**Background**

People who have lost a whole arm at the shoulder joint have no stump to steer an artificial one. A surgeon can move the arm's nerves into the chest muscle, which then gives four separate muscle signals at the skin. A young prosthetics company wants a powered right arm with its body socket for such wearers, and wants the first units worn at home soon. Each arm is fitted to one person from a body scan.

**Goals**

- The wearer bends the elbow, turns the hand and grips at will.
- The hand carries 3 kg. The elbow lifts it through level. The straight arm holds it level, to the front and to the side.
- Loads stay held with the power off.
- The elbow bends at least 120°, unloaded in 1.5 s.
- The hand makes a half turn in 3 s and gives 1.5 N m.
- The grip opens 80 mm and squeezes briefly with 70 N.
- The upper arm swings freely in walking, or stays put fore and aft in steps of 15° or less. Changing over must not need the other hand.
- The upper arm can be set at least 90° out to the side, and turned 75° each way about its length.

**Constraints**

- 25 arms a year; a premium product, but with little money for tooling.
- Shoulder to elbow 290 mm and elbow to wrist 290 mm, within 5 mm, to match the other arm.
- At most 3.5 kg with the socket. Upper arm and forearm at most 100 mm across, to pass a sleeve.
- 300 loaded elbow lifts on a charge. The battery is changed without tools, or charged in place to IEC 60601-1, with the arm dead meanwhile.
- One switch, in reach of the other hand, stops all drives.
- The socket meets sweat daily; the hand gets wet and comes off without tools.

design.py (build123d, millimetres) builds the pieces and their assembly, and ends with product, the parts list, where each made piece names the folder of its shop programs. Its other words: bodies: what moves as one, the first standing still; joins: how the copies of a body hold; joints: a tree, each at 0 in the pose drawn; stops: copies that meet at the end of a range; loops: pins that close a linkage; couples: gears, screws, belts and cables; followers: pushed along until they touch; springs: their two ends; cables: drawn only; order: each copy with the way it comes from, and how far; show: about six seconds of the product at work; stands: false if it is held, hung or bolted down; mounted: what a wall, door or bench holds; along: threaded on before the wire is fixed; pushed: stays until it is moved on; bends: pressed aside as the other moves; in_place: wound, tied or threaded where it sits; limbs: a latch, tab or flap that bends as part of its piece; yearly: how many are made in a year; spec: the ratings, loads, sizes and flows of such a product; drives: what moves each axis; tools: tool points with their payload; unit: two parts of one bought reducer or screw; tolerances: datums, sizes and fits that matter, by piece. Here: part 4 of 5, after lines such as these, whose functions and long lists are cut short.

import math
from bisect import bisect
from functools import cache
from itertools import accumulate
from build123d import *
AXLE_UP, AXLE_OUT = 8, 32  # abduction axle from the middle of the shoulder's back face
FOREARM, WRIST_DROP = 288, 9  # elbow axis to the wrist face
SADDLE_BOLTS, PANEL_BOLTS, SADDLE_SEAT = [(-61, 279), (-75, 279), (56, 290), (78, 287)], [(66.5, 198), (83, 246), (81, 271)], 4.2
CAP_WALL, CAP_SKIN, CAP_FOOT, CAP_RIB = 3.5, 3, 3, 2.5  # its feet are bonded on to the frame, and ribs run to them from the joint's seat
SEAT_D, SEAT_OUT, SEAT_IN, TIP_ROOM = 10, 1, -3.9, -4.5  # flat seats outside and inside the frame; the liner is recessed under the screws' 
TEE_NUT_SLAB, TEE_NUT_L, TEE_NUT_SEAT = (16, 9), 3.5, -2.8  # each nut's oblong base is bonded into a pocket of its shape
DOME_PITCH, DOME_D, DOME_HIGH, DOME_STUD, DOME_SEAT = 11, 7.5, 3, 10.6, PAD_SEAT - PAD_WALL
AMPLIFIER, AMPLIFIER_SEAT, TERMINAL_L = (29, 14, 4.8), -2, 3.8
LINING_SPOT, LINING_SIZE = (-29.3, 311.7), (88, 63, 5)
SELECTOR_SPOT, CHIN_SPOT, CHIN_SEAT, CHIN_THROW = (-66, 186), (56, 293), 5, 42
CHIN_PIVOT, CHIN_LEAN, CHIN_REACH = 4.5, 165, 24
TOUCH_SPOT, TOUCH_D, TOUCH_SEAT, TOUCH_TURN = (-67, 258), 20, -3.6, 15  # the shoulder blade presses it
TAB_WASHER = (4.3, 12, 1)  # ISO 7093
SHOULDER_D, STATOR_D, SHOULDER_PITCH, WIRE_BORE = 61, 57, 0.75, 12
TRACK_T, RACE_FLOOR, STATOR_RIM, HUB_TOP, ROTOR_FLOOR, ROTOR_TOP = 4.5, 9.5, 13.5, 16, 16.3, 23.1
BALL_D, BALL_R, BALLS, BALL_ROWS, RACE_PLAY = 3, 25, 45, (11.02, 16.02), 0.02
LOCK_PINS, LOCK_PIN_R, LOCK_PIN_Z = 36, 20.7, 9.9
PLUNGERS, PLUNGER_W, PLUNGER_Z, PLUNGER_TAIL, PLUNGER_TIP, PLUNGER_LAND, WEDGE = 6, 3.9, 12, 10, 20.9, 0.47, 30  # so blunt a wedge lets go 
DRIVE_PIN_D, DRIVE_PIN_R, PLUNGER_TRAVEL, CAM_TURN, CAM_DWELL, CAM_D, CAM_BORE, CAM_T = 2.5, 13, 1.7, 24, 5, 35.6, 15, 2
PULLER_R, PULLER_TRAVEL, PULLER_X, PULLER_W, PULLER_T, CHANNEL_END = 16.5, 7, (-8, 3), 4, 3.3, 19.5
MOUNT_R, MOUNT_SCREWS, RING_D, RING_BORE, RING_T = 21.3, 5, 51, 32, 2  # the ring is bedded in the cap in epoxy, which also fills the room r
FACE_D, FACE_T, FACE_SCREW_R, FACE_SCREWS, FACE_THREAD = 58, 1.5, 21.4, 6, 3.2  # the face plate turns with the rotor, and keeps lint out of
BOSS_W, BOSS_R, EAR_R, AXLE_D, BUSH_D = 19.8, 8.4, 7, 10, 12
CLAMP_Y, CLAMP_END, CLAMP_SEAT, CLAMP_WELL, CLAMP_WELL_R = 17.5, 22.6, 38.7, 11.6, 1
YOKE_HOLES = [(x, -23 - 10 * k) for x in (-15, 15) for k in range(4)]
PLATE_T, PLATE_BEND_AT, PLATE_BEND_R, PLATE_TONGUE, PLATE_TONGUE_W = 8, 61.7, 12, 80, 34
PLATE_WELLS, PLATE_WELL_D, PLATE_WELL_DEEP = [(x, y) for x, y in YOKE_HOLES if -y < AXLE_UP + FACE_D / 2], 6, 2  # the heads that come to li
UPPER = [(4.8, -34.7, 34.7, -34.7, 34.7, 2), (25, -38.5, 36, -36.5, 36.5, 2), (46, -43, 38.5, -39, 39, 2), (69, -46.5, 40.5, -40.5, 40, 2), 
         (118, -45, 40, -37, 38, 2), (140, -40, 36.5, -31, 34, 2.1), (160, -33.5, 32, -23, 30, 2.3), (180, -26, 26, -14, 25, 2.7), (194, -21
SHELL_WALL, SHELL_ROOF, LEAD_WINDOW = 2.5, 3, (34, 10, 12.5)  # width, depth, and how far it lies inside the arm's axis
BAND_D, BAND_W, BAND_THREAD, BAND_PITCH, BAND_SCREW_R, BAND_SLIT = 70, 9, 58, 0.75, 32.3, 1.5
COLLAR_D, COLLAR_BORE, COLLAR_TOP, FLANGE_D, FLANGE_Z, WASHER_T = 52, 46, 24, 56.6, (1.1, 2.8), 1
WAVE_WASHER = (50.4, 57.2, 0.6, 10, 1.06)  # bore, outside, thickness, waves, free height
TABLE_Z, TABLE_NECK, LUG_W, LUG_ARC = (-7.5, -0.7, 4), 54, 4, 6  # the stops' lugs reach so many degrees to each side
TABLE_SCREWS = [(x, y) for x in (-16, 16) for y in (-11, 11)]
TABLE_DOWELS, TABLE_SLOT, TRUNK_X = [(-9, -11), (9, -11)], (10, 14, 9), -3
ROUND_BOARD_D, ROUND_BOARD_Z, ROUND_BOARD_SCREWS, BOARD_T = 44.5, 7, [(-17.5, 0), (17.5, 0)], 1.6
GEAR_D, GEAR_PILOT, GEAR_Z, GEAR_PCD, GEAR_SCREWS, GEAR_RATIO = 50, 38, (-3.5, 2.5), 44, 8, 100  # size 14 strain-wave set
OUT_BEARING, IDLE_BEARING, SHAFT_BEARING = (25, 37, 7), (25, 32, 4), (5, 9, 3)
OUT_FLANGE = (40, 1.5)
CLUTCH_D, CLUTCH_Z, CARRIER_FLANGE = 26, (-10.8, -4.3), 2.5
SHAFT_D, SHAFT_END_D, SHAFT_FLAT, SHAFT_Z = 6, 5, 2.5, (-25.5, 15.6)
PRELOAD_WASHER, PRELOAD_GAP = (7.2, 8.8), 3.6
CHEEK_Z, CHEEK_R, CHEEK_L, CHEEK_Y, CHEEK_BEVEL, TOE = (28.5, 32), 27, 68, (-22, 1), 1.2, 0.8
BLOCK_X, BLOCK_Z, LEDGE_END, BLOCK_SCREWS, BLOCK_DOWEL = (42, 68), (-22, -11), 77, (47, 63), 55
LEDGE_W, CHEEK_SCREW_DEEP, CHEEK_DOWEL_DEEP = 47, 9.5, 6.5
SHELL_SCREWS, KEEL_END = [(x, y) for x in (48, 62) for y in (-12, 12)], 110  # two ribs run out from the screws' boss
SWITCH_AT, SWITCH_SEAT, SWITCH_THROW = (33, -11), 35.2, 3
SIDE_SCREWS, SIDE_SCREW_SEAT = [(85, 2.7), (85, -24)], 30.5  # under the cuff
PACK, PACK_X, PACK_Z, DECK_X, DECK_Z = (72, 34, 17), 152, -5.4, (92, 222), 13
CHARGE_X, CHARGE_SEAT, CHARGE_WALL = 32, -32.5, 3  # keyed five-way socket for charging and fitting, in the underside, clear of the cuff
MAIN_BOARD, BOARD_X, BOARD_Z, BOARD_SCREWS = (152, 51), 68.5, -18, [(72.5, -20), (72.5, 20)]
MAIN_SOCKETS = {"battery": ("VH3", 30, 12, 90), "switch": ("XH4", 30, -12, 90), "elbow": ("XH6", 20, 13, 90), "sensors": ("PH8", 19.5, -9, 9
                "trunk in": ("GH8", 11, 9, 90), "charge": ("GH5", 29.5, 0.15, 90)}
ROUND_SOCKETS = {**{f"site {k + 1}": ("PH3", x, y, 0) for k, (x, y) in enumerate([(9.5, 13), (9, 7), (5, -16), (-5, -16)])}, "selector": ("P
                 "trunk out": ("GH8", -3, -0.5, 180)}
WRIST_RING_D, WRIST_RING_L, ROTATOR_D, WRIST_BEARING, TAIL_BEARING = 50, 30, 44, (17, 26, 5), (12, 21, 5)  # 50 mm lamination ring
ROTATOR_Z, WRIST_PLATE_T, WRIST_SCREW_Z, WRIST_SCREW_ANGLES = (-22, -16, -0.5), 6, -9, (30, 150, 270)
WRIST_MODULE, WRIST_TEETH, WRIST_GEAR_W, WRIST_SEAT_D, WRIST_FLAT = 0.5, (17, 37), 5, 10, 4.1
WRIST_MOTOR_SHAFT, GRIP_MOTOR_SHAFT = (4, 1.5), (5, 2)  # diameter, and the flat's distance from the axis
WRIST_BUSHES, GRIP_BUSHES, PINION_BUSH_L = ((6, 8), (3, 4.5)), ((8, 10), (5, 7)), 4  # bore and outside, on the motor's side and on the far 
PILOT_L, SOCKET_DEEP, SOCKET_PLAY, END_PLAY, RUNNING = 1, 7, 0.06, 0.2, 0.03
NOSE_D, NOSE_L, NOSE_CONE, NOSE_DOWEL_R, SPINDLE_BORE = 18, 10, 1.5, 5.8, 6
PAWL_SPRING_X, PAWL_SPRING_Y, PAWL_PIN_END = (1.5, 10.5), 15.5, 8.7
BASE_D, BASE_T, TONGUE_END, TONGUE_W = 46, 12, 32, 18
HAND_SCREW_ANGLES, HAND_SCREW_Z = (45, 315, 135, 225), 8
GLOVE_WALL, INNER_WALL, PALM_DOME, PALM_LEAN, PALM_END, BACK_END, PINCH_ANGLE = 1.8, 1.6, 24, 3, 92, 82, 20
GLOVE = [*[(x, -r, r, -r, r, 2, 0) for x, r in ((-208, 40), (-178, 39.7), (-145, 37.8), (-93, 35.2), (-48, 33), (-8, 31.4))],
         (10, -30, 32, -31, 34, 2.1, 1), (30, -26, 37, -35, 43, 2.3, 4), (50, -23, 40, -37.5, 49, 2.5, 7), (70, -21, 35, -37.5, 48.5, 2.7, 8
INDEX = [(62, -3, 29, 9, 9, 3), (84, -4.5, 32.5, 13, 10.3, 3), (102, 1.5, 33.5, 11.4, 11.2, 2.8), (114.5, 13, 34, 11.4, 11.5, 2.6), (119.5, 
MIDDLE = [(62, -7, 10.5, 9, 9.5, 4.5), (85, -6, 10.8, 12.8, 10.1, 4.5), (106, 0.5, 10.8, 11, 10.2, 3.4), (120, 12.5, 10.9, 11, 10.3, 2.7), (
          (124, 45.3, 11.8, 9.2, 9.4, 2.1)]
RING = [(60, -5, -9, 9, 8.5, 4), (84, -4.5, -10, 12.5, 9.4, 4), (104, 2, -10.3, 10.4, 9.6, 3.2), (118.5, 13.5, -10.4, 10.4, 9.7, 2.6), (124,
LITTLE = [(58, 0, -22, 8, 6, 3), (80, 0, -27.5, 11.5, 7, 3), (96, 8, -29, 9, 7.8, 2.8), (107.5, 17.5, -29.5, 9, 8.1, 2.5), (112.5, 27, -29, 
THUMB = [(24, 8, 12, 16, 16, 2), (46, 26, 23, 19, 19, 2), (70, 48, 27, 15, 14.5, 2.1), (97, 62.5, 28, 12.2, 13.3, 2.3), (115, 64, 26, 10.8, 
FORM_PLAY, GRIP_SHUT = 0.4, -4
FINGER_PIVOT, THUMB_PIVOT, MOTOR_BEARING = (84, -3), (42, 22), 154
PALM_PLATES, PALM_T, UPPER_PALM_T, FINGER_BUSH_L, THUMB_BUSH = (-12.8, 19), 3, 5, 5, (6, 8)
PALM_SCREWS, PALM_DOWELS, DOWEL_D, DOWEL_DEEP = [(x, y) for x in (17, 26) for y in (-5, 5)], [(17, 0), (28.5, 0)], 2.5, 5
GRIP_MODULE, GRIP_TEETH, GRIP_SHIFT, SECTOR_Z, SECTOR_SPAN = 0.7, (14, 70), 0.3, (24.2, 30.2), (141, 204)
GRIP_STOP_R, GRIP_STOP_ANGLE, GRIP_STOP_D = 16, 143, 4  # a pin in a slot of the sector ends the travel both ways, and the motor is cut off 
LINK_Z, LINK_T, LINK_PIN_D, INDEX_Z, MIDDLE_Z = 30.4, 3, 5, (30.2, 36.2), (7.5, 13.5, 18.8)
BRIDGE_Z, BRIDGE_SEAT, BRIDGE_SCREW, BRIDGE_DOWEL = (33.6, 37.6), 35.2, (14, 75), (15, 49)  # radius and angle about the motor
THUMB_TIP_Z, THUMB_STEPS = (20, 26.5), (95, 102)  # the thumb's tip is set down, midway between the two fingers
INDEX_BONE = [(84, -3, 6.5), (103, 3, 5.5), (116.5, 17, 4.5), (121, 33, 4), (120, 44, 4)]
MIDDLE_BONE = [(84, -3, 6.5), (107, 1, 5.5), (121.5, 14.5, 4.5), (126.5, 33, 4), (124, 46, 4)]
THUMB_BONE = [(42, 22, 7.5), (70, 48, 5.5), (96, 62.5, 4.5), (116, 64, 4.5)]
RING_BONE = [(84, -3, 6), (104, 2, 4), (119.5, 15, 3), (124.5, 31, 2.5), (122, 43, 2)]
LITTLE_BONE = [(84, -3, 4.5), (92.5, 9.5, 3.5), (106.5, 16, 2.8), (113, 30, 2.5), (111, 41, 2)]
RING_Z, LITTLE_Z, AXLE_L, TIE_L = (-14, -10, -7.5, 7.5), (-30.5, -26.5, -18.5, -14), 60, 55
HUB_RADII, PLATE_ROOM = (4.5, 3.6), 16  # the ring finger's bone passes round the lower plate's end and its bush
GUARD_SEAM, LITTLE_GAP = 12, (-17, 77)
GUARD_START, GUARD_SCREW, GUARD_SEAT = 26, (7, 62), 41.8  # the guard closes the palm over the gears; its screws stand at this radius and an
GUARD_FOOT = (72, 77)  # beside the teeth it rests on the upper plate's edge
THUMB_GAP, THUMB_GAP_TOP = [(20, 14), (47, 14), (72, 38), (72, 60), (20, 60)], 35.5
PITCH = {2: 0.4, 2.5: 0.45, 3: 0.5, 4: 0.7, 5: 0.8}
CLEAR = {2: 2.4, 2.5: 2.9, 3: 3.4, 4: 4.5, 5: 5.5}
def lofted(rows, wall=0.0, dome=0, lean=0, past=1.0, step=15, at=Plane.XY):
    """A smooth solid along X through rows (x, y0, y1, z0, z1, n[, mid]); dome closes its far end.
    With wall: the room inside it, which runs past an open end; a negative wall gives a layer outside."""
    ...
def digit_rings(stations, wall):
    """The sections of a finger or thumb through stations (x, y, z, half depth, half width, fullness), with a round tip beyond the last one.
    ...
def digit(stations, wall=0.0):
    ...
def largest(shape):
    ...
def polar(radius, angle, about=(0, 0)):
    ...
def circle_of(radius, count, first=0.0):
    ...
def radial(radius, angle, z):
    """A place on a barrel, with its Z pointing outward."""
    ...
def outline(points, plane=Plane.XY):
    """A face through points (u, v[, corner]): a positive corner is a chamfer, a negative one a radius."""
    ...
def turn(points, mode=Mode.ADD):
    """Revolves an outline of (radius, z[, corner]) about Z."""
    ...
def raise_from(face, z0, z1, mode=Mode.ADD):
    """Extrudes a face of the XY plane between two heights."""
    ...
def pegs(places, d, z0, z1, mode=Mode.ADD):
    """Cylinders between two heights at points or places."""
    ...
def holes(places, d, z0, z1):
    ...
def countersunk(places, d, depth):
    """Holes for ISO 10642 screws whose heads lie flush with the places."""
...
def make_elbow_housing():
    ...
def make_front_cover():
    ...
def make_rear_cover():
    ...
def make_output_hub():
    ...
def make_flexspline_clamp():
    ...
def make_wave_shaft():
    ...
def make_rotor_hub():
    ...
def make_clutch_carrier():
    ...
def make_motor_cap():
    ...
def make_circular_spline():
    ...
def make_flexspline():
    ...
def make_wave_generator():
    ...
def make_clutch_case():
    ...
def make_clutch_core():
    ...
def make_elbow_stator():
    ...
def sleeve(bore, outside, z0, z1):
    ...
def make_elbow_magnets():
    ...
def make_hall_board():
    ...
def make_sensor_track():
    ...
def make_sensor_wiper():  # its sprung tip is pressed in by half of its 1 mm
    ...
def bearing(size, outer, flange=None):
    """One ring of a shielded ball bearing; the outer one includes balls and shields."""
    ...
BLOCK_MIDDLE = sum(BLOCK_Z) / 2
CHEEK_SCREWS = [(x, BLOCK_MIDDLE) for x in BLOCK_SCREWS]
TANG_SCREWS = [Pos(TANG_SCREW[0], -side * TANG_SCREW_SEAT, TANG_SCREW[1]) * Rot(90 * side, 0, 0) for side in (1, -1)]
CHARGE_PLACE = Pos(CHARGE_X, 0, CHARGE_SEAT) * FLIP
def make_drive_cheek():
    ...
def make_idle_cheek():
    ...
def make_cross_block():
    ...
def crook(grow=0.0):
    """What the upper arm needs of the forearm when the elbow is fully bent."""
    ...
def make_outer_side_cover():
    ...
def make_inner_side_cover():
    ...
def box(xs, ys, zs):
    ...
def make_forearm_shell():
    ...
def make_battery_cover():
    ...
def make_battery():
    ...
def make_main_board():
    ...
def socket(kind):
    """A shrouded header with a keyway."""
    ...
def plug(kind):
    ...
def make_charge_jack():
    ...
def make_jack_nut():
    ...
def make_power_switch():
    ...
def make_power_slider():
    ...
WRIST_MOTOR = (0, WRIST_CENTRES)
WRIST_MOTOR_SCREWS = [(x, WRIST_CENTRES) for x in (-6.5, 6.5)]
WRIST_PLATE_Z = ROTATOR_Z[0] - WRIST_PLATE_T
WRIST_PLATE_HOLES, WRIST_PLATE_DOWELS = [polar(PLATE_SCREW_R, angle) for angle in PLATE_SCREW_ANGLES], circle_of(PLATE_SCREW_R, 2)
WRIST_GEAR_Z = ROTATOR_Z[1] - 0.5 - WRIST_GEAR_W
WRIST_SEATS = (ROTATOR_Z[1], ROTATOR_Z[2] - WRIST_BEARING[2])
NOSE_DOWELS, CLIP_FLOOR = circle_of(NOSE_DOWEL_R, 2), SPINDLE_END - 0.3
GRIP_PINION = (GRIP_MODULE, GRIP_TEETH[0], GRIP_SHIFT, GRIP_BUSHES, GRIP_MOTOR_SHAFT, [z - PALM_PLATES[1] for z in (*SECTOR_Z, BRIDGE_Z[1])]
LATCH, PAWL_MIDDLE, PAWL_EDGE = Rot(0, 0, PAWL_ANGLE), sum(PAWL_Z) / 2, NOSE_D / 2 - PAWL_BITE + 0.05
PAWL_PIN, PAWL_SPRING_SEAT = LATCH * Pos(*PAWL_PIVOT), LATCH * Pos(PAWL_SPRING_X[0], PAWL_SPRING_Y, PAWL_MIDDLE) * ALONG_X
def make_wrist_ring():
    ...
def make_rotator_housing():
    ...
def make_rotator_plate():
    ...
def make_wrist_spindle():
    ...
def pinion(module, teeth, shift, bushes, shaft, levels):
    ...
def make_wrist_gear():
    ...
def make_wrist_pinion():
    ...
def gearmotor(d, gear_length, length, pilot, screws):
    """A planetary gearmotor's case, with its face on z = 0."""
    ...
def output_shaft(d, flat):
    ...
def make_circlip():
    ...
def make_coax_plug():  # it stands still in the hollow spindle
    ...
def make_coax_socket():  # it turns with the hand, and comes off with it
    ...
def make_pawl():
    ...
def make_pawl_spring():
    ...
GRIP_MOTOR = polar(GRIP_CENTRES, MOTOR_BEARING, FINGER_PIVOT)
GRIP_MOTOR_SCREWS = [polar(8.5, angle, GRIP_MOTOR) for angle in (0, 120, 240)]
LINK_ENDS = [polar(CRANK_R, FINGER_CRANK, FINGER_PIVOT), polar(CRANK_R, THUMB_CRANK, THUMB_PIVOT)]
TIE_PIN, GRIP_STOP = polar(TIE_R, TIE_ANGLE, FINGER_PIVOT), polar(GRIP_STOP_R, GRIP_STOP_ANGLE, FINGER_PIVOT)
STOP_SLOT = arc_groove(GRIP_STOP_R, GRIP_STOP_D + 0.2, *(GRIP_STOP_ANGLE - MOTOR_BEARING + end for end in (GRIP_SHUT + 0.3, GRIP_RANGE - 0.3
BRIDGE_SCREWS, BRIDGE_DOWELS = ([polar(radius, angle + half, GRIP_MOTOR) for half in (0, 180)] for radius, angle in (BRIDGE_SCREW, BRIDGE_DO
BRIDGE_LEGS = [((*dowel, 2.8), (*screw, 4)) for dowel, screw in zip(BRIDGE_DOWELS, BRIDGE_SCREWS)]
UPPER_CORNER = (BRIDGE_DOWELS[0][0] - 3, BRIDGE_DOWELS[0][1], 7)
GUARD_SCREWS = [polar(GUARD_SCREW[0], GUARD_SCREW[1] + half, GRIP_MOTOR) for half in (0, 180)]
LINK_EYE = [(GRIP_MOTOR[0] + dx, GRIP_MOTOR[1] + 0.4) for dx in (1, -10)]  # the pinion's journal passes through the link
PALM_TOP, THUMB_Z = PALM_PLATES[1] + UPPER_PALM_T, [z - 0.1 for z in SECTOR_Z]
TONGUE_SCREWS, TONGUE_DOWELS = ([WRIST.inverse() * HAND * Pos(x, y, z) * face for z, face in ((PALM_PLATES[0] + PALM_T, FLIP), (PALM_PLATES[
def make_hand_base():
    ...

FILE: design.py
def palm_outline(corner):
    """corner is the circle that the edge passes between the fingers' pivot and the thumb's."""
    heel = [(BASE_T + 2.2, y, 2) for y in (TONGUE_W / 2 - 2, 2 - TONGUE_W / 2)]
    return wrapped([*heel, (*FINGER_PIVOT, 7), corner, (*THUMB_PIVOT, 6.5)])


def palm_plate(thick, corner):
    raise_from(palm_outline(corner), 0, thick)
    holes(PALM_SCREWS, CLEAR[3], 0, thick)
    holes(PALM_DOWELS[:1], DOWEL_D, 0, thick)
    raise_from(dowel_slot(PALM_DOWELS, DOWEL_D), 0, thick, Mode.SUBTRACT)
    holes([FINGER_PIVOT], 7, 0, thick)


def make_upper_palm_plate():
    with BuildPart() as plate:
        palm_plate(UPPER_PALM_T, UPPER_CORNER)
        for spots, d in (([THUMB_PIVOT], THUMB_BUSH[0]), ([GRIP_MOTOR], GRIP_BUSHES[0][1]), ([GRIP_STOP], GRIP_STOP_D), (BRIDGE_SCREWS, 3), (BRIDGE_DOWELS, DOWEL_D)):
            holes(spots, d, 0, UPPER_PALM_T)
        countersunk([(*p, UPPER_PALM_T) for p in GRIP_MOTOR_SCREWS], 2, UPPER_PALM_T)
    return plate.part


def make_lower_palm_plate():
    with BuildPart() as plate:
        palm_plate(PALM_T, (*GRIP_MOTOR, 14))
        holes([THUMB_PIVOT], 5.1, 0, PALM_T)
        holes([GRIP_MOTOR], 22.5, 0, PALM_T)
    return plate.part


def make_grip_pinion():
    return pinion(*GRIP_PINION)


def make_pinion_bridge():  # it also keeps the thumb's link on its pins
    with BuildPart() as bridge:
        raise_from(wrapped([*BRIDGE_LEGS[0], (*GRIP_MOTOR, 7.5), *BRIDGE_LEGS[1], (*GRIP_MOTOR, 7.5)]), *BRIDGE_Z)
        for leg in BRIDGE_LEGS:
            raise_from(strut(*leg), PALM_TOP, BRIDGE_Z[0])
        holes([GRIP_MOTOR], GRIP_BUSHES[1][1], *BRIDGE_Z)
        holes(BRIDGE_DOWELS[:1], DOWEL_D, PALM_TOP, PALM_TOP + DOWEL_DEEP)
        raise_from(dowel_slot(BRIDGE_DOWELS, DOWEL_D), PALM_TOP, PALM_TOP + DOWEL_DEEP, Mode.SUBTRACT)
        holes(BRIDGE_SCREWS, CLEAR[3], PALM_TOP, BRIDGE_SEAT)
        holes(BRIDGE_SCREWS, 6, BRIDGE_SEAT, BRIDGE_Z[1])
        holes(GUARD_SCREWS, 2.5, *BRIDGE_Z)
    return bridge.part


def from_pivot(point):
    """A point of the hand, in the frame of the sector."""
    return tuple((Rot(0, 0, -MOTOR_BEARING) * Pos(point[0] - FINGER_PIVOT[0], point[1] - FINGER_PIVOT[1])).position)[:2]


def sector_blank():
    tip = GRIP_MODULE * (GRIP_TEETH[1] / 2 + 1 - GRIP_SHIFT)
    first, last = (round((angle - MOTOR_BEARING) * GRIP_TEETH[1] / 360 - 0.5) + 0.5 for angle in SECTOR_SPAN)
    rim = [polar(tip, k * 360 / GRIP_TEETH[1]) for k in (first, (first + last) / 2, last)]
    with BuildSketch() as shape:
        add(Face(Wire([Edge.make_line((0, 0), rim[0]), Edge.make_three_point_arc(*rim), Edge.make_line(rim[2], (0, 0))])))
        add(wrapped([(0, 0, 6.5), (*from_pivot(TIE_PIN), 4), (*from_pivot(LINK_ENDS[0]), 5), (*from_pivot(GRIP_STOP), 6)]))
    return shape.sketch


def make_finger_sector():
    with BuildPart() as sector:
        raise_from(sector_blank(), *SECTOR_Z)
        raise_from(gear(GRIP_MODULE, GRIP_TEETH[1], -GRIP_SHIFT), *SECTOR_Z, Mode.INTERSECT)
        holes([(0, 0)], 5, *SECTOR_Z)
        holes([from_pivot(TIE_PIN)], 4, *SECTOR_Z)
        holes([from_pivot(LINK_ENDS[0])], LINK_PIN_D, *SECTOR_Z)
        raise_from(STOP_SLOT, *SECTOR_Z, Mode.SUBTRACT)
    return sector.part


def make_index_finger():
    with BuildPart() as finger:
        raise_from(bone(INDEX_BONE), *INDEX_Z)
        holes([FINGER_PIVOT], 5, *INDEX_Z)
        holes([TIE_PIN], 4, *INDEX_Z)
    return finger.part


def make_middle_finger():
    with BuildPart() as finger:
        raise_from(bone(MIDDLE_BONE, 5), *MIDDLE_Z[:2])
        pegs([FINGER_PIVOT], 8, *MIDDLE_Z[1:])
        holes([FINGER_PIVOT], 5, MIDDLE_Z[0], MIDDLE_Z[2])
        holes([TIE_PIN], 4, *MIDDLE_Z[:2])
    return finger.part


def thumb_outline():
    return bone([(*LINK_ENDS[1], 5), *THUMB_BONE], 5)


def make_thumb():
    with BuildPart() as thumb:
        raise_from(thumb_outline(), THUMB_TIP_Z[0], THUMB_Z[1])
        block((0, THUMB_STEPS[0]), (0, 80), (THUMB_TIP_Z[0], THUMB_Z[0]), Mode.SUBTRACT)
        block((THUMB_STEPS[1], 130), (0, 80), (THUMB_TIP_Z[1], THUMB_Z[1]), Mode.SUBTRACT)
        holes([THUMB_PIVOT], THUMB_BUSH[1], *THUMB_Z)
        holes([LINK_ENDS[1]], LINK_PIN_D, *THUMB_Z)
    return thumb.part


def make_thumb_link():
    ends, eye = [(*end, 4.5) for end in LINK_ENDS], [(*spot, 6.3) for spot in LINK_EYE]
    with BuildPart() as link:
        raise_from(wrapped([ends[0], *eye, ends[1], *eye[::-1]]), 0, LINK_T)
        raise_from(strut(*((*spot, GRIP_BUSHES[1][0] / 2 + 0.8) for spot in LINK_EYE)), 0, LINK_T, Mode.SUBTRACT)
        holes(LINK_ENDS, LINK_PIN_D + RUNNING, 0, LINK_T)
    return link.part


def finger_hub():
    return strut((*FINGER_PIVOT, HUB_RADII[0]), (*TIE_PIN, HUB_RADII[1]))

def make_ring_finger():
    with BuildPart() as finger:
        raise_from(bone(RING_BONE, 5), RING_Z[0], RING_Z[1])
        raise_from(finger_hub(), RING_Z[1], RING_Z[3])
        holes([FINGER_PIVOT], PLATE_ROOM, RING_Z[0], RING_Z[2])
        holes([FINGER_PIVOT], 5, RING_Z[0], RING_Z[3])
        holes([TIE_PIN], 4, RING_Z[0], RING_Z[3])
    return finger.part


def make_little_finger():
    with BuildPart() as finger:
        raise_from(bone(LITTLE_BONE, 5), *LITTLE_Z[:2])
        raise_from(bone(LITTLE_BONE, 5) & finger_hub(), *LITTLE_Z[1:3])
        raise_from(finger_hub(), *LITTLE_Z[2:])
        holes([FINGER_PIVOT], 5, LITTLE_Z[0], LITTLE_Z[3])
        holes([TIE_PIN], 4, *LITTLE_Z[2:])
    return finger.part


# the glove's digit, the metal inside it, and the share of the digit's length at which its form begins
FORMS = {"index_form": (INDEX, make_index_finger, 0.44), "middle_form": (MIDDLE, make_middle_finger, 0.44), "ring_form": (RING, make_ring_finger, 0.5),
         "little_form": (LITTLE, make_little_finger, 0.58), "thumb_form": (THUMB, make_thumb, 0.5)}


def form_root(stations, start):
    """The plane across a digit at which its form begins; Z runs toward the tip."""
    path = Edge.make_spline([Vector(*s[:3]) for s in stations])
    return Plane(path @ start, z_dir=path % start)


def form_blank(stations, start):
    ovals = [Wire.make_ellipse(wide, min(deep, wide), Plane(at.origin, at.z_dir, at.x_dir)) for at, deep, wide, _ in digit_rings(stations, GLOVE_WALL + FORM_PLAY)]
    return largest(Compound([Solid.make_loft(ovals)]) - Solid.make_cylinder(60, 80, form_root(stations, start).offset(-80)))


def finger_form(stations, make_core, start):
    """A soft finger, moulded on its metal core."""
    blank, core = form_blank(stations, start), make_core()
    with BuildPart() as form:
        add(blank)
        add(core, mode=Mode.SUBTRACT)
    return form.part


def make_index_form():
    return finger_form(*FORMS["index_form"])


def make_middle_form():
    return finger_form(*FORMS["middle_form"])


def make_ring_form():
    return finger_form(*FORMS["ring_form"])


def make_little_form():
    return finger_form(*FORMS["little_form"])


def make_thumb_form():
    return finger_form(*FORMS["thumb_form"])


def shoulder_screw(d, length, thread, thread_length, head, high):
    with BuildPart() as screw:
        turn([(0, -length - thread_length), (thread / 2, -length - thread_length, 0.3), (thread / 2, -length), (d / 2 - 0.02, -length), (d / 2 - 0.02, 0), (head / 2, 0), (head / 2, high, 0.3), (0, high)])
        with BuildSketch(Plane.XY.offset(high)) as key:
            RegularPolygon(d / 4, 6, major_radius=False)
        extrude(key.sketch, -high * 0.6, mode=Mode.SUBTRACT)
    return screw.part


@cache
def hand_room():
    return palm(GLOVE_WALL + INNER_WALL) - box((-300, BASE_T - 1), (-60, 60), (-60, 60))


def inner_hand(side):
    """side is 1 for the palm's half, -1 for the back's."""
    wrist = HAND.inverse() * WRIST
    screws = [wrist * radial(BASE_D / 2 + 4, angle, HAND_SCREW_Z) for angle in HAND_SCREW_ANGLES]
    with BuildPart() as form:
        add(palm(GLOVE_WALL))
        block((1, PALM_END if side > 0 else BACK_END), (0.1 * side, 60 * side), (-60, 60), Mode.INTERSECT)
        add(hand_room(), mode=Mode.SUBTRACT)
        holes([wrist], BASE_D + 0.3, 0, BASE_T)
        block((GUARD_START, 120), (0, 60), (GUARD_SEAM, 60), Mode.SUBTRACT)
        block((LITTLE_GAP[1], 120), (-60, 60), (-60, LITTLE_GAP[0]), Mode.SUBTRACT)
        block((0, BASE_T - 1 - INNER_WALL), both(17), (15, 60), Mode.SUBTRACT)  # a fingertip reaches the pawl's tail
        countersunk(screws, 3, 5)
        holes(screws, 7, 1, 12)
    return form.part


def make_gear_guard():
    posts = [Solid.make_cylinder(3.6, 20, Plane((*spot, BRIDGE_Z[1]))) for spot in GUARD_SCREWS]
    foot = box(GUARD_FOOT, (0, 60), (PALM_PLATES[1], PALM_TOP - 1)) - Solid.extrude(Pos(0.1, 0.1) * palm_outline(UPPER_CORNER), (0, 0, PALM_TOP))
    with BuildPart() as guard:
        add(palm(GLOVE_WALL))
        block((GUARD_START + 0.2, PALM_END), (0.1, 60), (GUARD_SEAM + 0.2, 60), Mode.INTERSECT)
        add(hand_room().cut(*posts, foot), mode=Mode.SUBTRACT)
        raise_from(outline(THUMB_GAP), GUARD_SEAM, THUMB_GAP_TOP, Mode.SUBTRACT)
        holes(GUARD_SCREWS, CLEAR[2.5], BRIDGE_Z[1], GUARD_SEAT)
        holes(GUARD_SCREWS, 5.1, GUARD_SEAT, 60)
    return guard.part


def make_palm_shell():
    return inner_hand(1)


def make_back_shell():
    return inner_hand(-1)


@cache
def palm(wall=0.0):
    return lofted(GLOVE, wall, PALM_DOME, PALM_LEAN, step=10)


@cache
def hand_form(wall=0.0):
    """The glove's outside, or with its wall the core that it is moulded on."""
    form = palm(wall)
    for stations in (INDEX, MIDDLE, RING, LITTLE, THUMB):
        form = form.fuse(digit(stations, wall))
    return form


def make_glove():  # its X runs along the line between thumb and fingers
    outside, core = (Rot(0, 0, -PINCH_ANGLE) * hand_form(wall) for wall in (0.0, GLOVE_WALL))
    bend = Rot(0, 0, -PINCH_ANGLE) * Pos(-FOREARM, 0, WRIST_DROP) * crook()[0]  # the cuff ends where the forearm does
    with BuildPart() as glove:
        add(outside)
        add(core, mode=Mode.SUBTRACT)
        add(bend, mode=Mode.SUBTRACT)
    return glove.part


# ---------------------------------------------------------------- standard parts
HEADS = {"ISO4762": {2: (3.8, 2), 2.5: (4.5, 2.5), 3: (5.5, 3), 4: (7, 4)}, "ISO7380": {2.5: (4.7, 1.4), 3: (5.7, 1.65), 4: (7.6, 2.2), 5: (9.5, 2.75)}, "TAPPING": {2.2: (4.2, 1.8)}}


@cache
def standard(name):
    """A screw, pin, rivet or ball by its catalogue name."""
    kind, size = name.split()
    d, length = (*map(float, size.lstrip("M").split("x")), 0)[:2]
    r, tip = d / 2, [(0, -length), (d / 2, -length, 0.12 * d)]
    with BuildPart() as part:
        if kind == "BALL":
            Sphere(r)
        elif kind == "ISO2338":
            turn([(0, 0), (r, 0, 0.1 * d), (r, length, 0.1 * d), (0, length)])
        elif kind == "ISO7040":
            with BuildSketch() as flats:
                RegularPolygon(0.8 * d, 6, major_radius=False)
            extrude(flats.sketch, 0.94 * d)
            turn([(0, 0), (0.75 * d, 0), (0.75 * d, 1.24 * d, 0.5), (0, 1.24 * d)])
            holes([(0, 0)], d, 0, 2 * d)
        elif kind == "INSERT":
            turn([(r, -length), (r + 0.5, -length), (r + 0.5, 0), (r, 0)])
        elif kind == "RIVET":
            turn([(0, -length - 2.4), (3.5, -length - 2.4, -2.3), (3.5, -length), (r, -length), (r, 0), (3.5, 0), (3.5, 2.4, -2.3), (0, 2.4)])
        else:
            head, high = HEADS.get(kind, {}).get(d, (0, 0))
            turn(tip + {"ISO4026": [(r, 0), (0, 0)], "ISO10642": [(r, -0.62 * d), (1.12 * d, 0), (0, 0)]}.get(
                kind, [(r, 0), (head / 2, 0), (head / 2, high, 0.1 * d if kind == "ISO4762" else -0.85 * high), (0, high)]))
            with BuildSketch(Plane.XY.offset(high)) as key:
                RegularPolygon(d * (0.4 if kind == "ISO4762" else 0.27), 6, major_radius=False)
            extrude(key.sketch, -0.4 * d, mode=Mode.SUBTRACT)
    return part.part


# ---------------------------------------------------------------- assembly
def on(place, points, z=0.0, way=Location()):
    return [place * Pos(x, y, z) * way for x, y in points]


SWITCH = CHEEK * Pos(*SWITCH_AT, SWITCH_SEAT)
CHIN = seat(CHIN_SPOT, CHIN_SEAT) * Rot(0, 0, -90)
TOUCH = seat(TOUCH_SPOT, TOUCH_SEAT) * Rot(0, 0, TOUCH_TURN) * FLIP
MAIN = FORE * Pos(BOARD_X, 0, BOARD_Z)
ROUND = TABLE * Pos(0, 0, ROUND_BOARD_Z)
WRIST_DRIVE = WRIST * Pos(*WRIST_MOTOR, WRIST_PLATE_Z)
WRIST_PHASE = Rot(0, 0, 270 + (0.5 + WRIST_TEETH[1] / 4 % 1) * 360 / WRIST_TEETH[0])
GRIP_DRIVE, GRIP_PHASE = HAND * Pos(*GRIP_MOTOR, PALM_PLATES[1]), Rot(0, 0, MOTOR_BEARING + 180 / GRIP_TEETH[0])
SECTOR = HAND * Pos(*FINGER_PIVOT) * Rot(0, 0, MOTOR_BEARING)
SIDE_SCREW_PLACES = [FORE * Pos(x, -side * SIDE_SCREW_SEAT, z) * Rot(90 * side, 0, 0) for side in (1, -1) for x, z in SIDE_SCREWS]

# The ISO2338 pins are bought hardened and stainless, to ISO 8734, which has the same sizes
STANDARD = {"Strap rivet": "RIVET 4x6", "Cap screw": "ISO10642 M4x10", "Saddle screw": "ISO10642 M4x8", "Cap insert": "INSERT M4x6", "Chin screw": "TAPPING 2.2x6.5", "Mount screw": "ISO4762 M3x14", "Race ball": "BALL 3", "Lock pin": "ISO2338 2x8",
            "Drive pin": "ISO2338 2.5x10", "Puller pin": "ISO2338 2x5", "Friction screw": "ISO7380 M5x14", "Axle pin": "ISO2338 3x14", "Yoke screw": "ISO7380 M3x12",
            "Band screw": "ISO4762 M2.5x12", "Turntable screw": "ISO4762 M3x10", "Turntable dowel": "ISO2338 3x8", "Round board screw": "ISO7380 M2.5x8",
            "Cover screw": "ISO7380 M3x8", "Gear screw": "ISO4762 M3x14", "Output screw": "ISO7380 M4x20", "Wave screw": "ISO4026 M3x4", "Clutch dog": "ISO2338 2x6",
            "Motor cap screw": "ISO10642 M2x6", "Cheek screw": "ISO10642 M4x12", "Cheek dowel": "ISO2338 4x10", "Shell screw": "ISO7380 M4x16",
            "Main board screw": "ISO7380 M2.5x5", "Side cover screw": "TAPPING 2.2x6.5", "Rotator screw": "ISO10642 M3x12", "Rotator plate screw": "ISO7380 M3x12",
            "Wrist motor screw": "ISO10642 M2x10", "Grip motor screw": "ISO10642 M2x8", "Nose dowel": "ISO2338 2.5x8", "Palm screw": "ISO7380 M3x8", "Upper palm screw": "ISO7380 M3x10",
            "Inner hand screw": "ISO10642 M3x8", "Finger axle": f"ISO2338 5x{AXLE_L}", "Tie pin": f"ISO2338 4x{TIE_L}", "Guard screw": "ISO7380 M2.5x8",
            "Thumb nut": "ISO7040 M5", "Tang screw": "ISO10642 M3x8", "Mount dowel": "ISO2338 3x8", "Rotator dowel": "ISO2338 2.5x8",
            "Pawl pin": "ISO2338 2.5x8", "Palm dowel": "ISO2338 2.5x8", "Bridge dowel": "ISO2338 2.5x8", "Bridge screw": "ISO7380 M3x16", "Grip stop pin": "ISO2338 4x10", "Link pin": "ISO2338 5x10",
            "Tab screw": "ISO7380 M4x10", "Pad rivet": "RIVET 4x4", "Timing pin": "ISO2338 2x4", "Face screw": "ISO10642 M2x4"}


def on_board(board, kind, x, y, angle):
    return board * Pos(x, y, BOARD_T) * Rot(0, 0, angle)


def sockets(kind):
    return [on_board(board, *row) for board, table in ((MAIN, MAIN_SOCKETS), (ROUND, ROUND_SOCKETS)) for row in table.values() if row[0] == kind]


def std(name):
    return standard(STANDARD[name])


if __name__ == "__main__":
    dome, amplifier, buckle, tee_nut, plunger = make_electrode_dome(), make_amplifier(), make_buckle(), make_tee_nut(), make_plunger()
    spacer, finger_bush = sleeve(2.7, 5, 0, ROUND_BOARD_Z - TABLE_Z[2]), sleeve(5.04, 7, 0, FINGER_BUSH_L)
    shaft_rings, electrode_pad = [bearing(SHAFT_BEARING, outer) for outer in (False, True)], make_electrode_pad()
    assembly = Compound(children=[
        Location() * make_socket_frame(),  # Socket frame-1
        Location() * make_liner(),  # Liner-1
        Location() * make_saddle(),  # Saddle-1
        Location() * make_shoulder_cap(),  # Shoulder cap-1
        *[site * electrode_pad for site in site_seats(DOME_SEAT)],  # Electrode pad
        *[place * Pos(0, 0, DOME_SEAT) * dome for place in dome_places()],  # Electrode dome
        *[site * amplifier for site in site_seats(AMPLIFIER_SEAT)],  # Amplifier
        Location() * make_front_panel(),  # Front panel-1
        patch_seat("back_patch") * make_back_patch(),  # Back patch-1
        patch_seat("side_patch") * make_side_patch(),  # Side patch-1
        patch_seat("wing_patch") * make_wing_patch(),  # Wing patch-1
        seat(LINING_SPOT) * make_saddle_lining(),  # Saddle lining-1
        LOWER_LOOP * make_lower_hook_tape(),  # Lower hook tape-1
        LOWER_LOOP * make_lower_strap(),  # Lower strap-1
        LOWER_LOOP * make_side_pad(),  # Side pad-1
        LOWER_LOOP * make_side_lining(),  # Side lining-1
        UPPER_LOOP * make_upper_hook_tape(),  # Upper hook tape-1
        UPPER_LOOP * make_chest_strap(),  # Chest strap-1
        UPPER_LOOP * make_back_strap(),  # Back strap-1
        UPPER_LOOP * make_back_hook_tape(),  # Back hook tape-1
        UPPER_LOOP * make_buckle_tab(),  # Buckle tab-1
        *[UPPER_LOOP * place * buckle for place in BUCKLES],  # Buckle
        LOWER_LOOP * LOWER_RIVET * std("Strap rivet"),  # Strap rivet-1
        TAB_SCREW * std("Tab screw"),  # Tab screw-1
        TAB_SCREW * sleeve(*TAB_WASHER[:2], -TAB_WASHER[2], 0),  # Tab washer-1
        *[LOWER_LOOP * place * std("Pad rivet") for place in SIDE_PAD_RIVETS],  # Pad rivet
        *[place * Pos(0, 0, TEE_NUT_SEAT) * tee_nut for place in nut_seats()],  # Tee nut
        *[seat(where, SADDLE_SEAT) * std("Saddle screw") for where in SADDLE_BOLTS + PANEL_BOLTS],  # Saddle screw
        *[place * std("Cap insert") for place in cap_inserts()],  # Cap insert
        *[place * std("Cap screw") for place in cap_screws()],  # Cap screw
        seat(SELECTOR_SPOT, SEAT_OUT) * make_selector(),  # Selector-1
        TOUCH * make_touch_pad(),  # Touch pad-1
        CHIN * make_chin_switch(),  # Chin switch-1
        CHIN * Pos(0, 0, CHIN_PIVOT) * make_chin_lever(),  # Chin lever-1
        *[place * std("Chin screw") for place in on(CHIN, CHIN_SCREWS, 2)],  # Chin screw

        STATOR * Pos(0, 0, -CAP_WALL - RING_T) * make_mounting_ring(),  # Mounting ring-1
        *[place * std("Mount screw") for place in on(STATOR, MOUNT_HOLES, -CAP_WALL - RING_T, FLIP)],  # Mount screw
        STATOR * make_track_plate(),  # Track plate-1
        STATOR * make_stator(),  # Stator-1
        *[place * std("Mount dowel") for place in on(STATOR, MOUNT_DOWELS, 1)],  # Mount dowel
        STATOR * make_rim_cover(),  # Rim cover-1
        *[place * std("Race ball") for z in BALL_ROWS for place in on(STATOR, circle_of(BALL_R, BALLS), z)],  # Race ball
        *[STATOR * Rot(0, 0, angle) * plunger for angle in PLUNGER_ANGLES],  # Plunger
        *[place * std("Drive pin") for place in on(STATOR, circle_of(DRIVE_PIN_R, PLUNGERS), TRACK_T + 0.3)],  # Drive pin
        STATOR * Pos(0, 0, TRACK_T + 0.1) * make_cam_ring(),  # Cam ring-1
        STATOR * Pos(0, -PULLER_R, PULLER_Z) * make_puller(),  # Puller-1
        STATOR * Pos(*PULLER_PIN, TRACK_T - 3) * std("Puller pin"),  # Puller pin-1
        STATOR * Pos(PULLER_X[1], -PULLER_R, PULLER_Z) * ALONG_X * make_puller_spring(),  # Puller spring-1
        ROTOR * make_rotor(),  # Rotor-1
        ROTOR * Pos(0, 0, ROTOR_TOP) * make_face_plate(),  # Face plate-1
        *[place * std("Face screw") for place in on(ROTOR, FACE_HOLES, ROTOR_TOP + FACE_T)],  # Face screw
        *[place * std("Lock pin") for place in on(ROTOR, LOCK_PIN_HOLES, LOCK_PIN_Z)],  # Lock pin
        ROTOR * Pos(0, AXLE_UP, AXLE_OUT) * ALONG_X * make_friction_bush(),  # Friction bush-1
        ROTOR * Pos(0, CLAMP_Y, CLAMP_SEAT) * std("Friction screw"),  # Friction screw-1
        YOKE * make_yoke(),  # Yoke-1
        YOKE * Rot(0, -90, 0) * make_axle(),  # Axle-1
        *[place * std("Axle pin") for place in on(YOKE, AXLE_PINS, -EAR_R)],  # Axle pin
        YOKE * make_arm_plate(),  # Arm plate-1
        *[YOKE * Pos(*p, PLATE_TOP - PLATE_T + PLATE_WELL_DEEP * (p in PLATE_WELLS)) * FLIP * std("Yoke screw") for p in YOKE_HOLES],  # Yoke screw

        ARM * make_upper_arm_shell(),  # Upper arm shell-1
        ARM * Pos(0, 0, UPPER[-1][0] - SHELL_ROOF) * make_lead_grommet(),  # Lead grommet-1
        ARM * make_lamination_collar(),  # Lamination collar-1
        TABLE * Pos(0, 0, TABLE_Z[1]) * wave_spring(*WAVE_WASHER),  # Wave washer-1
        TABLE * Pos(0, 0, FLANGE_Z[0] - WASHER_T) * make_friction_washer(),  # Friction washer-1
        TABLE * make_clamp_band(),  # Clamp band-1
        TABLE * BAND_SCREW * std("Band screw"),  # Band screw-1
        TABLE * make_turntable(),  # Turntable-1
        *[place * std("Turntable screw") for place in on(TABLE, TABLE_SCREWS, TABLE_SEAT)],  # Turntable screw
        *[place * std("Turntable dowel") for place in on(TABLE, TABLE_DOWELS, TABLE_Z[0] - SADDLE_DOWEL_DEEP)],  # Turntable dowel
        *[place * spacer for place in on(TABLE, ROUND_BOARD_SCREWS, TABLE_Z[2])],  # Board spacer
        ROUND * make_interconnect_board(),  # Interconnect board-1
        *[place * std("Round board screw") for place in on(ROUND, ROUND_BOARD_SCREWS, BOARD_T)],  # Round board screw

        ELBOW * make_elbow_housing(),  # Elbow housing-1
        ELBOW * make_front_cover(),  # Front cover-1
        ELBOW * make_rear_cover(),  # Rear cover-1
        *[ELBOW * place * Pos(0, 0, 4) * std("Cover screw") for place in COVER_SCREWS],  # Cover screw
        ELBOW * Pos(0, 0, BEARING_Z) * bearing(OUT_BEARING, True, OUT_FLANGE),  # Output bearing outer-1
        CHEEK * Pos(0, 0, BEARING_Z) * bearing(OUT_BEARING, False),  # Output bearing inner-1
        CHEEK * make_output_hub(),  # Output hub-1
        ELBOW * make_circular_spline(),  # Circular spline-1
        CHEEK * make_flexspline(),  # Flexspline-1
        CHEEK * make_flexspline_clamp(),  # Flexspline clamp-1
        CHEEK * Pos(0, 0, PRELOAD_FLOOR) * FLIP * sleeve(*PRELOAD_WASHER, 0, PRELOAD_GAP),  # Preload washer-1
        *[place * std("Output screw") for place in on(CHEEK, CUP_HOLES, CHEEK_Z[1])],  # Output screw
        ELBOW * make_wave_generator(),  # Wave generator-1
        ELBOW * radial(SHAFT_FLAT + 4, 0, 6) * std("Wave screw"),  # Wave screw-1
        ELBOW * make_wave_shaft(),  # Wave shaft-1
        *[ELBOW * Pos(0, 0, z) * shaft_rings[0] for z in (CLAMP_Z[0], SHAFT_Z[0])],  # Shaft bearing inner
        *[ELBOW * Pos(0, 0, z) * shaft_rings[1] for z in (CLAMP_Z[0], SHAFT_Z[0])],  # Shaft bearing outer
        ELBOW * make_clutch_carrier(),  # Clutch carrier-1
        *[place * std("Gear screw") for place in on(ELBOW, GEAR_HOLES, GEAR_Z[0] - CARRIER_FLANGE, FLIP)],  # Gear screw
        ELBOW * make_clutch_case(),  # Clutch case-1
        ELBOW * make_clutch_core(),  # Clutch core-1
        ELBOW * make_rotor_hub(),  # Rotor hub-1
        *[place * std("Clutch dog") for place in on(ELBOW, DOGS, CLUTCH_Z[0] - DOG_DEEP)],  # Clutch dog
        ELBOW * make_elbow_magnets(),  # Elbow magnets-1
        ELBOW * make_elbow_stator(),  # Elbow stator-1
        ELBOW * make_hall_board(),  # Hall board-1
        *[place * std("Timing pin") for place in (*on(ELBOW, HALL_DOWELS, HALL_DOWEL_Z), ELBOW * STATOR_KEY)],  # Timing pin
        ELBOW * make_motor_cap(),  # Motor cap-1
        *[ELBOW * place * std("Motor cap screw") for place in CAP_SCREW_PLACES],  # Motor cap screw
        ELBOW * Pos(*WIPER) * make_sensor_wiper(),  # Sensor wiper-1
        ELBOW * Pos(0, 0, IDLE_Z[0]) * bearing(IDLE_BEARING, False),  # Idle bearing inner-1
        CHEEK * Pos(0, 0, IDLE_Z[0]) * bearing(IDLE_BEARING, True),  # Idle bearing outer-1
        CHEEK * Pos(0, 0, -CHEEK_Z[0] - 0.5) * make_sensor_track(),  # Sensor track-1

        CHEEK * make_drive_cheek(),  # Drive cheek-1
        CHEEK * make_idle_cheek(),  # Idle cheek-1
        FORE * make_cross_block(),  # Cross block-1
        *[CHEEK * Pos(*p) * way * Pos(0, 0, CHEEK_Z[1]) * std("Cheek screw") for way in (Location(), FLIP) for p in CHEEK_SCREWS],  # Cheek screw
        *[CHEEK * Pos(BLOCK_DOWEL, BLOCK_MIDDLE) * way * Pos(0, 0, CHEEK_Z[0] - CHEEK_DOWEL_DEEP) * std("Cheek dowel") for way in (Location(), FLIP)],  # Cheek dowel
        MAIN * make_main_board(),  # Main board-1
        *[place * std("Main board screw") for place in on(FORE, BOARD_SCREWS, BOARD_Z + BOARD_T)],  # Main board screw
        FORE * make_forearm_shell(),  # Forearm shell-1
        *[place * std("Shell screw") for place in on(FORE, SHELL_SCREWS, BLOCK_Z[0] - 8, FLIP)],  # Shell screw
        *[FORE * place * std("Tang screw") for place in TANG_SCREWS],  # Tang screw
        FORE * CHARGE_PLACE * make_charge_jack(),  # Charge jack-1
        FORE * Pos(CHARGE_X, 0, CHARGE_SEAT + CHARGE_WALL) * make_jack_nut(),  # Jack nut-1
        FORE * make_outer_side_cover(),  # Outer side cover-1
        FORE * make_inner_side_cover(),  # Inner side cover-1
        *[place * std("Side cover screw") for place in SIDE_SCREW_PLACES],  # Side cover screw
        SWITCH * make_power_switch(),  # Power switch-1
        SWITCH * Pos(SWITCH_THROW / 2, 0, 0) * make_power_slider(),  # Power slider-1
        FORE * Pos(PACK_X, 0, PACK_Z) * make_battery(),  # Battery-1
        FORE * make_battery_cover(),  # Battery cover-1

        WRIST * make_wrist_ring(),  # Wrist ring-1
        WRIST * make_rotator_housing(),  # Rotator housing-1
        *[WRIST * radial(28.2, angle, WRIST_SCREW_Z) * std("Rotator screw") for angle in WRIST_SCREW_ANGLES],  # Rotator screw
        WRIST * Pos(0, 0, WRIST_SEATS[0]) * bearing(TAIL_BEARING, False),  # Tail bearing inner-1
        WRIST * Pos(0, 0, WRIST_SEATS[0]) * bearing(TAIL_BEARING, True),  # Tail bearing outer-1
        WRIST * Pos(0, 0, WRIST_SEATS[1]) * bearing(WRIST_BEARING, False),  # Wrist bearing inner-1
        WRIST * Pos(0, 0, WRIST_SEATS[1]) * bearing(WRIST_BEARING, True),  # Wrist bearing outer-1
        WRIST * make_wrist_spindle(),  # Wrist spindle-1

        WRIST * Pos(0, 0, WRIST_GEAR_Z) * make_wrist_gear(),  # Wrist gear-1
        WRIST * Pos(0, 0, WRIST_GEAR_Z - 1) * make_circlip(),  # Circlip-1
        WRIST * make_rotator_plate(),  # Rotator plate-1
        *[place * std("Rotator plate screw") for place in on(WRIST, WRIST_PLATE_HOLES, WRIST_PLATE_Z, FLIP)],  # Rotator plate screw
        *[place * std("Rotator dowel") for place in on(WRIST, WRIST_PLATE_DOWELS, ROTATOR_Z[0] + DOWEL_DEEP, FLIP)],  # Rotator dowel
        WRIST_DRIVE * gearmotor(16, 36, 62, WRIST_BUSHES[0][1], [(x, 0) for x, _ in WRIST_MOTOR_SCREWS]),  # Wrist gearmotor-1
        WRIST_DRIVE * WRIST_PHASE * output_shaft(*WRIST_MOTOR_SHAFT),  # Wrist motor shaft-1
        WRIST_DRIVE * WRIST_PHASE * make_wrist_pinion(),  # Wrist pinion-1
        WRIST_DRIVE * Pos(0, 0, WRIST_PLATE_T - PINION_BUSH_L - 0.5) * sleeve(*WRIST_BUSHES[0], 0, PINION_BUSH_L),  # Wrist pinion bush-1
        WRIST * Pos(*WRIST_MOTOR, ROTATOR_Z[1]) * sleeve(*WRIST_BUSHES[1], 0, PINION_BUSH_L),  # Wrist outboard bush-1
        *[place * std("Wrist motor screw") for place in on(WRIST, WRIST_MOTOR_SCREWS, ROTATOR_Z[0])],  # Wrist motor screw
        WRIST * make_coax_socket(),  # Coax socket-1
        WRIST * make_coax_plug(),  # Coax plug-1

        WRIST * make_hand_base(),  # Hand base-1
        *[place * std("Nose dowel") for place in on(WRIST, NOSE_DOWELS, NOSE_L - 3.2)],  # Nose dowel
        WRIST * LATCH * Pos(0, 0, PAWL_MIDDLE) * make_pawl(),  # Pawl-1
        WRIST * PAWL_PIN * Pos(0, 0, PAWL_PIN_END) * FLIP * std("Pawl pin"),  # Pawl pin-1
        WRIST * PAWL_SPRING_SEAT * make_pawl_spring(),  # Pawl spring-1
        *[WRIST * place * Pos(0, 0, -DOWEL_DEEP) * std("Palm dowel") for place in TONGUE_DOWELS],  # Palm dowel
        HAND * Pos(0, 0, PALM_PLATES[0]) * make_lower_palm_plate(),  # Lower palm plate-1
        HAND * Pos(0, 0, PALM_PLATES[1]) * make_upper_palm_plate(),  # Upper palm plate-1
        *[WRIST * place * Pos(0, 0, PALM_T) * std("Palm screw") for place in TONGUE_SCREWS[:4]],  # Palm screw
        *[place * std("Upper palm screw") for place in on(HAND, PALM_SCREWS, PALM_TOP)],  # Upper palm screw
        *[HAND * Pos(*FINGER_PIVOT, z) * finger_bush for z in PALM_PLATES],  # Finger bush
        GRIP_DRIVE * gearmotor(22, 28, 48, GRIP_BUSHES[0][1], [(x - GRIP_MOTOR[0], y - GRIP_MOTOR[1]) for x, y in GRIP_MOTOR_SCREWS]),  # Grip gearmotor-1
        *[place * std("Grip motor screw") for place in on(HAND, GRIP_MOTOR_SCREWS, PALM_TOP)],  # Grip motor screw
        GRIP_DRIVE * GRIP_PHASE * output_shaft(*GRIP_MOTOR_SHAFT),  # Grip motor shaft-1
        GRIP_DRIVE * GRIP_PHASE * make_grip_pinion(),  # Grip pinion-1
        HAND * Pos(*GRIP_MOTOR, PALM_TOP - PINION_BUSH_L) * sleeve(*GRIP_BUSHES[0], 0, PINION_BUSH_L),  # Grip pinion bush-1
        HAND * Pos(*GRIP_MOTOR, BRIDGE_Z[0]) * sleeve(*GRIP_BUSHES[1], 0, PINION_BUSH_L),  # Grip outboard bush-1
        HAND * make_pinion_bridge(),  # Pinion bridge-1
        *[place * std("Bridge dowel") for place in on(HAND, BRIDGE_DOWELS, PALM_TOP - 4.5)],  # Bridge dowel
        *[place * std("Bridge screw") for place in on(HAND, BRIDGE_SCREWS, BRIDGE_SEAT)],  # Bridge screw
        HAND * Pos(*GRIP_STOP, PALM_PLATES[1] + END_PLAY) * std("Grip stop pin"),  # Grip stop pin-1
        SECTOR * make_finger_sector(),  # Finger sector-1
        HAND * make_index_finger(),  # Index finger-1
        HAND * make_middle_finger(),  # Middle finger-1
        HAND * make_ring_finger(),  # Ring finger-1
        HAND * make_little_finger(),  # Little finger-1
        HAND * Pos(*FINGER_PIVOT, INDEX_Z[1] - AXLE_L) * std("Finger axle"),  # Finger axle-1
        HAND * Pos(*TIE_PIN, INDEX_Z[1] - TIE_L) * std("Tie pin"),  # Tie pin-1
        HAND * make_thumb(),  # Thumb-1
        HAND * Pos(*THUMB_PIVOT) * sleeve(*THUMB_BUSH, *THUMB_Z),  # Thumb bush-1
        HAND * Pos(*THUMB_PIVOT, SECTOR_Z[1]) * shoulder_screw(6, 40, 5, 9.5, 10, 4.5),  # Thumb screw-1
        HAND * Pos(*THUMB_PIVOT, PALM_PLATES[0]) * FLIP * std("Thumb nut"),  # Thumb nut-1
        HAND * Pos(0, 0, LINK_Z) * make_thumb_link(),  # Thumb link-1
        *[place * std("Link pin") for place in on(HAND, LINK_ENDS, SECTOR_Z[0] + 0.1)],  # Link pin
        HAND * make_index_form(),  # Index form-1
        HAND * make_middle_form(),  # Middle form-1
        HAND * make_ring_form(),  # Ring form-1
        HAND * make_little_form(),  # Little form-1
        HAND * make_thumb_form(),  # Thumb form-1
        HAND * make_palm_shell(),  # Palm shell-1
        HAND * make_back_shell(),  # Back shell-1
        HAND * make_gear_guard(),  # Gear guard-1
        *[place * std("Guard screw") for place in on(HAND, GUARD_SCREWS, GUARD_SEAT)],  # Guard screw
        *[WRIST * radial(BASE_D / 2 + 4, angle, HAND_SCREW_Z) * std("Inner hand screw") for angle in HAND_SCREW_ANGLES],  # Inner hand screw
        HAND * Rot(0, 0, PINCH_ANGLE) * make_glove(),  # Glove-1

        *[place * socket("XH4") for place in sockets("XH4")],  # XH4 socket
        *[place * plug("XH4") for place in sockets("XH4")],  # XH4 plug
        *[place * socket("VH3") for place in sockets("VH3")],  # VH3 socket
        *[place * plug("VH3") for place in sockets("VH3")],  # VH3 plug
        *[place * socket("XH6") for place in sockets("XH6")],  # XH6 socket
        *[place * plug("XH6") for place in sockets("XH6")],  # XH6 plug
        *[place * socket("PH2") for place in sockets("PH2")],  # PH2 socket
        *[place * plug("PH2") for place in sockets("PH2")],  # PH2 plug
        *[place * socket("PH3") for place in sockets("PH3")],  # PH3 socket
        *[place * plug("PH3") for place in sockets("PH3")],  # PH3 plug
        *[place * socket("PH8") for place in sockets("PH8")],  # PH8 socket
        *[place * plug("PH8") for place in sockets("PH8")],  # PH8 plug
        *[place * socket("XH2") for place in sockets("XH2")],  # XH2 socket
        *[place * plug("XH2") for place in sockets("XH2")],  # XH2 plug
        *[place * socket("GH5") for place in sockets("GH5")],  # GH5 socket
        *[place * plug("GH5") for place in sockets("GH5")],  # GH5 plug
        *[place * socket("GH8") for place in sockets("GH8")],  # GH8 socket
        *[place * plug("GH8") for place in sockets("GH8")],  # GH8 plug
    ])


# ---------------------------------------------------------------- product
def point(place, *xyz):
    return [round(v, 7) for v in (place * Pos(*xyz or (0, 0, 0))).position]


def way(place, *xyz):
    return [round(v, 10) for v in (place * Pos(*xyz or (0, 0, 1))).position - place.position]


def copies(name, last, first=1):
    return [f"{name}-{k}" for k in range(first, last + 1)]


def ones(*names):
    return [f"{name}-1" for name in names]


def thread(male, d, pitch, start, end, at=(0, 0)):
    return {"male": male, "d": d, "pitch": pitch, "from": [*at, start], "to": [*at, end]}


def hinge(name, parent, child, place, axis=(0, 0, 1), **more):
    return {"name": name, "type": "hinge", "on": parent, "moves": child, "at": point(place), "axis": way(place, *axis), **more}


def slide(name, parent, child, place, axis, travel, **more):
    return {**hinge(name, parent, child, place, axis, **more), "type": "slide", "range": travel}


def put(names, place, *axis, travel=40, **more):
    return {"put": [n if n[-1].isdigit() or n[0] == "@" else n + "-1" for n in ([names] if isinstance(names, str) else names)], "from": way(place, *axis), "travel": travel, **more}


def each(name, places, first=1, travel=25):
    return [put(f"{name}-{k}", place, travel=travel) for k, place in enumerate(places, first)]


ALU, HARD_ALU, STAINLESS, GEAR_STEEL = "aluminium 6061-T6", "aluminium 7075-T6", "stainless steel 303", "alloy steel 42CrMo4"
BEIGE, CREAM = "#dcb78e plastic", "#efdcc6 plastic"
MADE = {"Socket frame": ("PA12", "#d9934c plastic"), "Liner": ("PA12", "#c9ced6 plastic"), "Saddle": ("PA12", CREAM), "Shoulder cap": ("PA12", "#ecd0bc plastic"), "Side pad": ("PA12", "#b8906c plastic"),
        "Electrode pad": ("silicone", "#e8e4dc rubber"), "Electrode dome": ("stainless steel 316", "stainless steel"), "Back patch": ("fabric", "#9c8f8c fabric"), "Side patch": ("leather", "#c08a4c leather"),
        "Front panel": ("PA12", "#ecd0b4 plastic"), "Lower hook tape": ("fabric", "#ab9566 fabric"), "Upper hook tape": ("fabric", "#c4ab78 fabric"), "Lower strap": ("fabric", "#cba88e fabric"),
        "Chest strap": ("fabric", "#c9a26a fabric"), "Back strap": ("fabric", "#b99a66 fabric"), "Buckle tab": ("fabric", "#d8d6d2 fabric"), "Buckle": ("stainless steel 304", "blackened steel"),
        "Mounting ring": (ALU, "aluminium"), "Track plate": (HARD_ALU, "#85805a anodised aluminium"), "Stator": (HARD_ALU, "#85805a anodised aluminium"), "Rim cover": (HARD_ALU, "#8f8a5e anodised aluminium"),
        "Rotor": (HARD_ALU, "#99926a anodised aluminium"), "Plunger": ("stainless steel 420", "stainless steel"), "Cam ring": ("stainless steel 420", "stainless steel"), "Puller": ("brass C360", "brass"),
        "Puller spring": ("spring steel", "steel"), "Friction bush": ("phosphor bronze", "bronze"), "Yoke": (HARD_ALU, "#e6d8c4 anodised aluminium"), "Axle": ("stainless steel 420", "stainless steel"),
        "Arm plate": (HARD_ALU, "aluminium"), "Upper arm shell": ("PA12", "#d3a56e plastic"), "Lead grommet": ("rubber", "#e3dce0 rubber"), "Lamination collar": (HARD_ALU, "aluminium"), "Friction washer": ("acetal (POM)", "white plastic"),
        "Clamp band": (HARD_ALU, "#b98e22 anodised aluminium"), "Turntable": (HARD_ALU, "aluminium"), "Interconnect board": ("FR4", "green"), "Elbow housing": (HARD_ALU, "aluminium"),
        "Front cover": ("PA12", BEIGE), "Rear cover": ("PA12", BEIGE), "Output hub": (HARD_ALU, "aluminium"), "Flexspline clamp": (STAINLESS, "stainless steel"), "Wave shaft": (STAINLESS, "stainless steel"),
        "Clutch carrier": (HARD_ALU, "aluminium"), "Rotor hub": ("brass C360", "brass"), "Motor cap": (HARD_ALU, "aluminium"), "Drive cheek": (HARD_ALU, "aluminium"), "Idle cheek": (HARD_ALU, "aluminium"),
        "Cross block": (HARD_ALU, "aluminium"), "Main board": ("FR4", "green"), "Forearm shell": ("PA12", BEIGE), "Outer side cover": ("PA12", BEIGE), "Inner side cover": ("PA12", BEIGE),
        "Battery cover": ("PA12", BEIGE), "Wrist ring": (ALU, "aluminium"), "Rotator housing": (ALU, "aluminium"), "Wrist spindle": (STAINLESS, "stainless steel"), "Wrist gear": (GEAR_STEEL, "steel"),
        "Rotator plate": (ALU, "aluminium"), "Wrist pinion": (GEAR_STEEL, "steel"), "Hand base": (HARD_ALU, "aluminium"), "Lower palm plate": (HARD_ALU, "aluminium"), "Upper palm plate": (HARD_ALU, "aluminium"),
        "Grip pinion": (GEAR_STEEL, "steel"), "Finger sector": (GEAR_STEEL, "steel"), "Index finger": (HARD_ALU, "aluminium"), "Middle finger": (HARD_ALU, "aluminium"), "Thumb": (HARD_ALU, "aluminium"),
        "Ring finger": (HARD_ALU, "aluminium"), "Little finger": (HARD_ALU, "aluminium"), "Thumb link": ("phosphor bronze", "bronze"),
        "Palm shell": ("PA12", CREAM), "Back shell": ("PA12", CREAM), "Glove": ("silicone", "#d4916a rubber"),
        "Wing patch": ("fabric", "#9c8f8c fabric"), "Saddle lining": ("felt", "#42282c fabric"), "Side lining": ("foam", "#b8906c fabric"), "Back hook tape": ("fabric", "#b99a66 fabric"),
        "Pawl": ("stainless steel 420", "stainless steel"), "Pawl spring": ("spring steel", "steel"), "Pinion bridge": (HARD_ALU, "aluminium"),
        **{f"{digit} form": ("silicone", "#efdcc6 rubber") for digit in ("Index", "Middle", "Thumb", "Ring", "Little")},
        "Gear guard": ("PA12", CREAM), "Face plate": (ALU, "#8f8a5e anodised aluminium")}
PLANNED = {"Stator": [thread(True, STATOR_D, SHOULDER_PITCH, TRACK_T, STATOR_RIM)], "Rim cover": [thread(False, STATOR_D, SHOULDER_PITCH, 7.5, STATOR_RIM - 1.5)],
           "Turntable": [thread(True, BAND_THREAD, BAND_PITCH, -BAND_W / 2, TABLE_Z[1])], "Clamp band": [thread(False, BAND_THREAD, BAND_PITCH, -BAND_W / 2, TABLE_Z[1])],
           "Electrode dome": [thread(True, 3, PITCH[3], DOME_STOP + 1.4, DOME_STUD)]}


def unit(name, finish, material="steel", **parts):
    """The parts of one bought unit, each with its grams."""
    return {part.replace("_", " "): {"bought": name, "finish": finish, "material": material, "grams": grams} for part, grams in parts.items()}
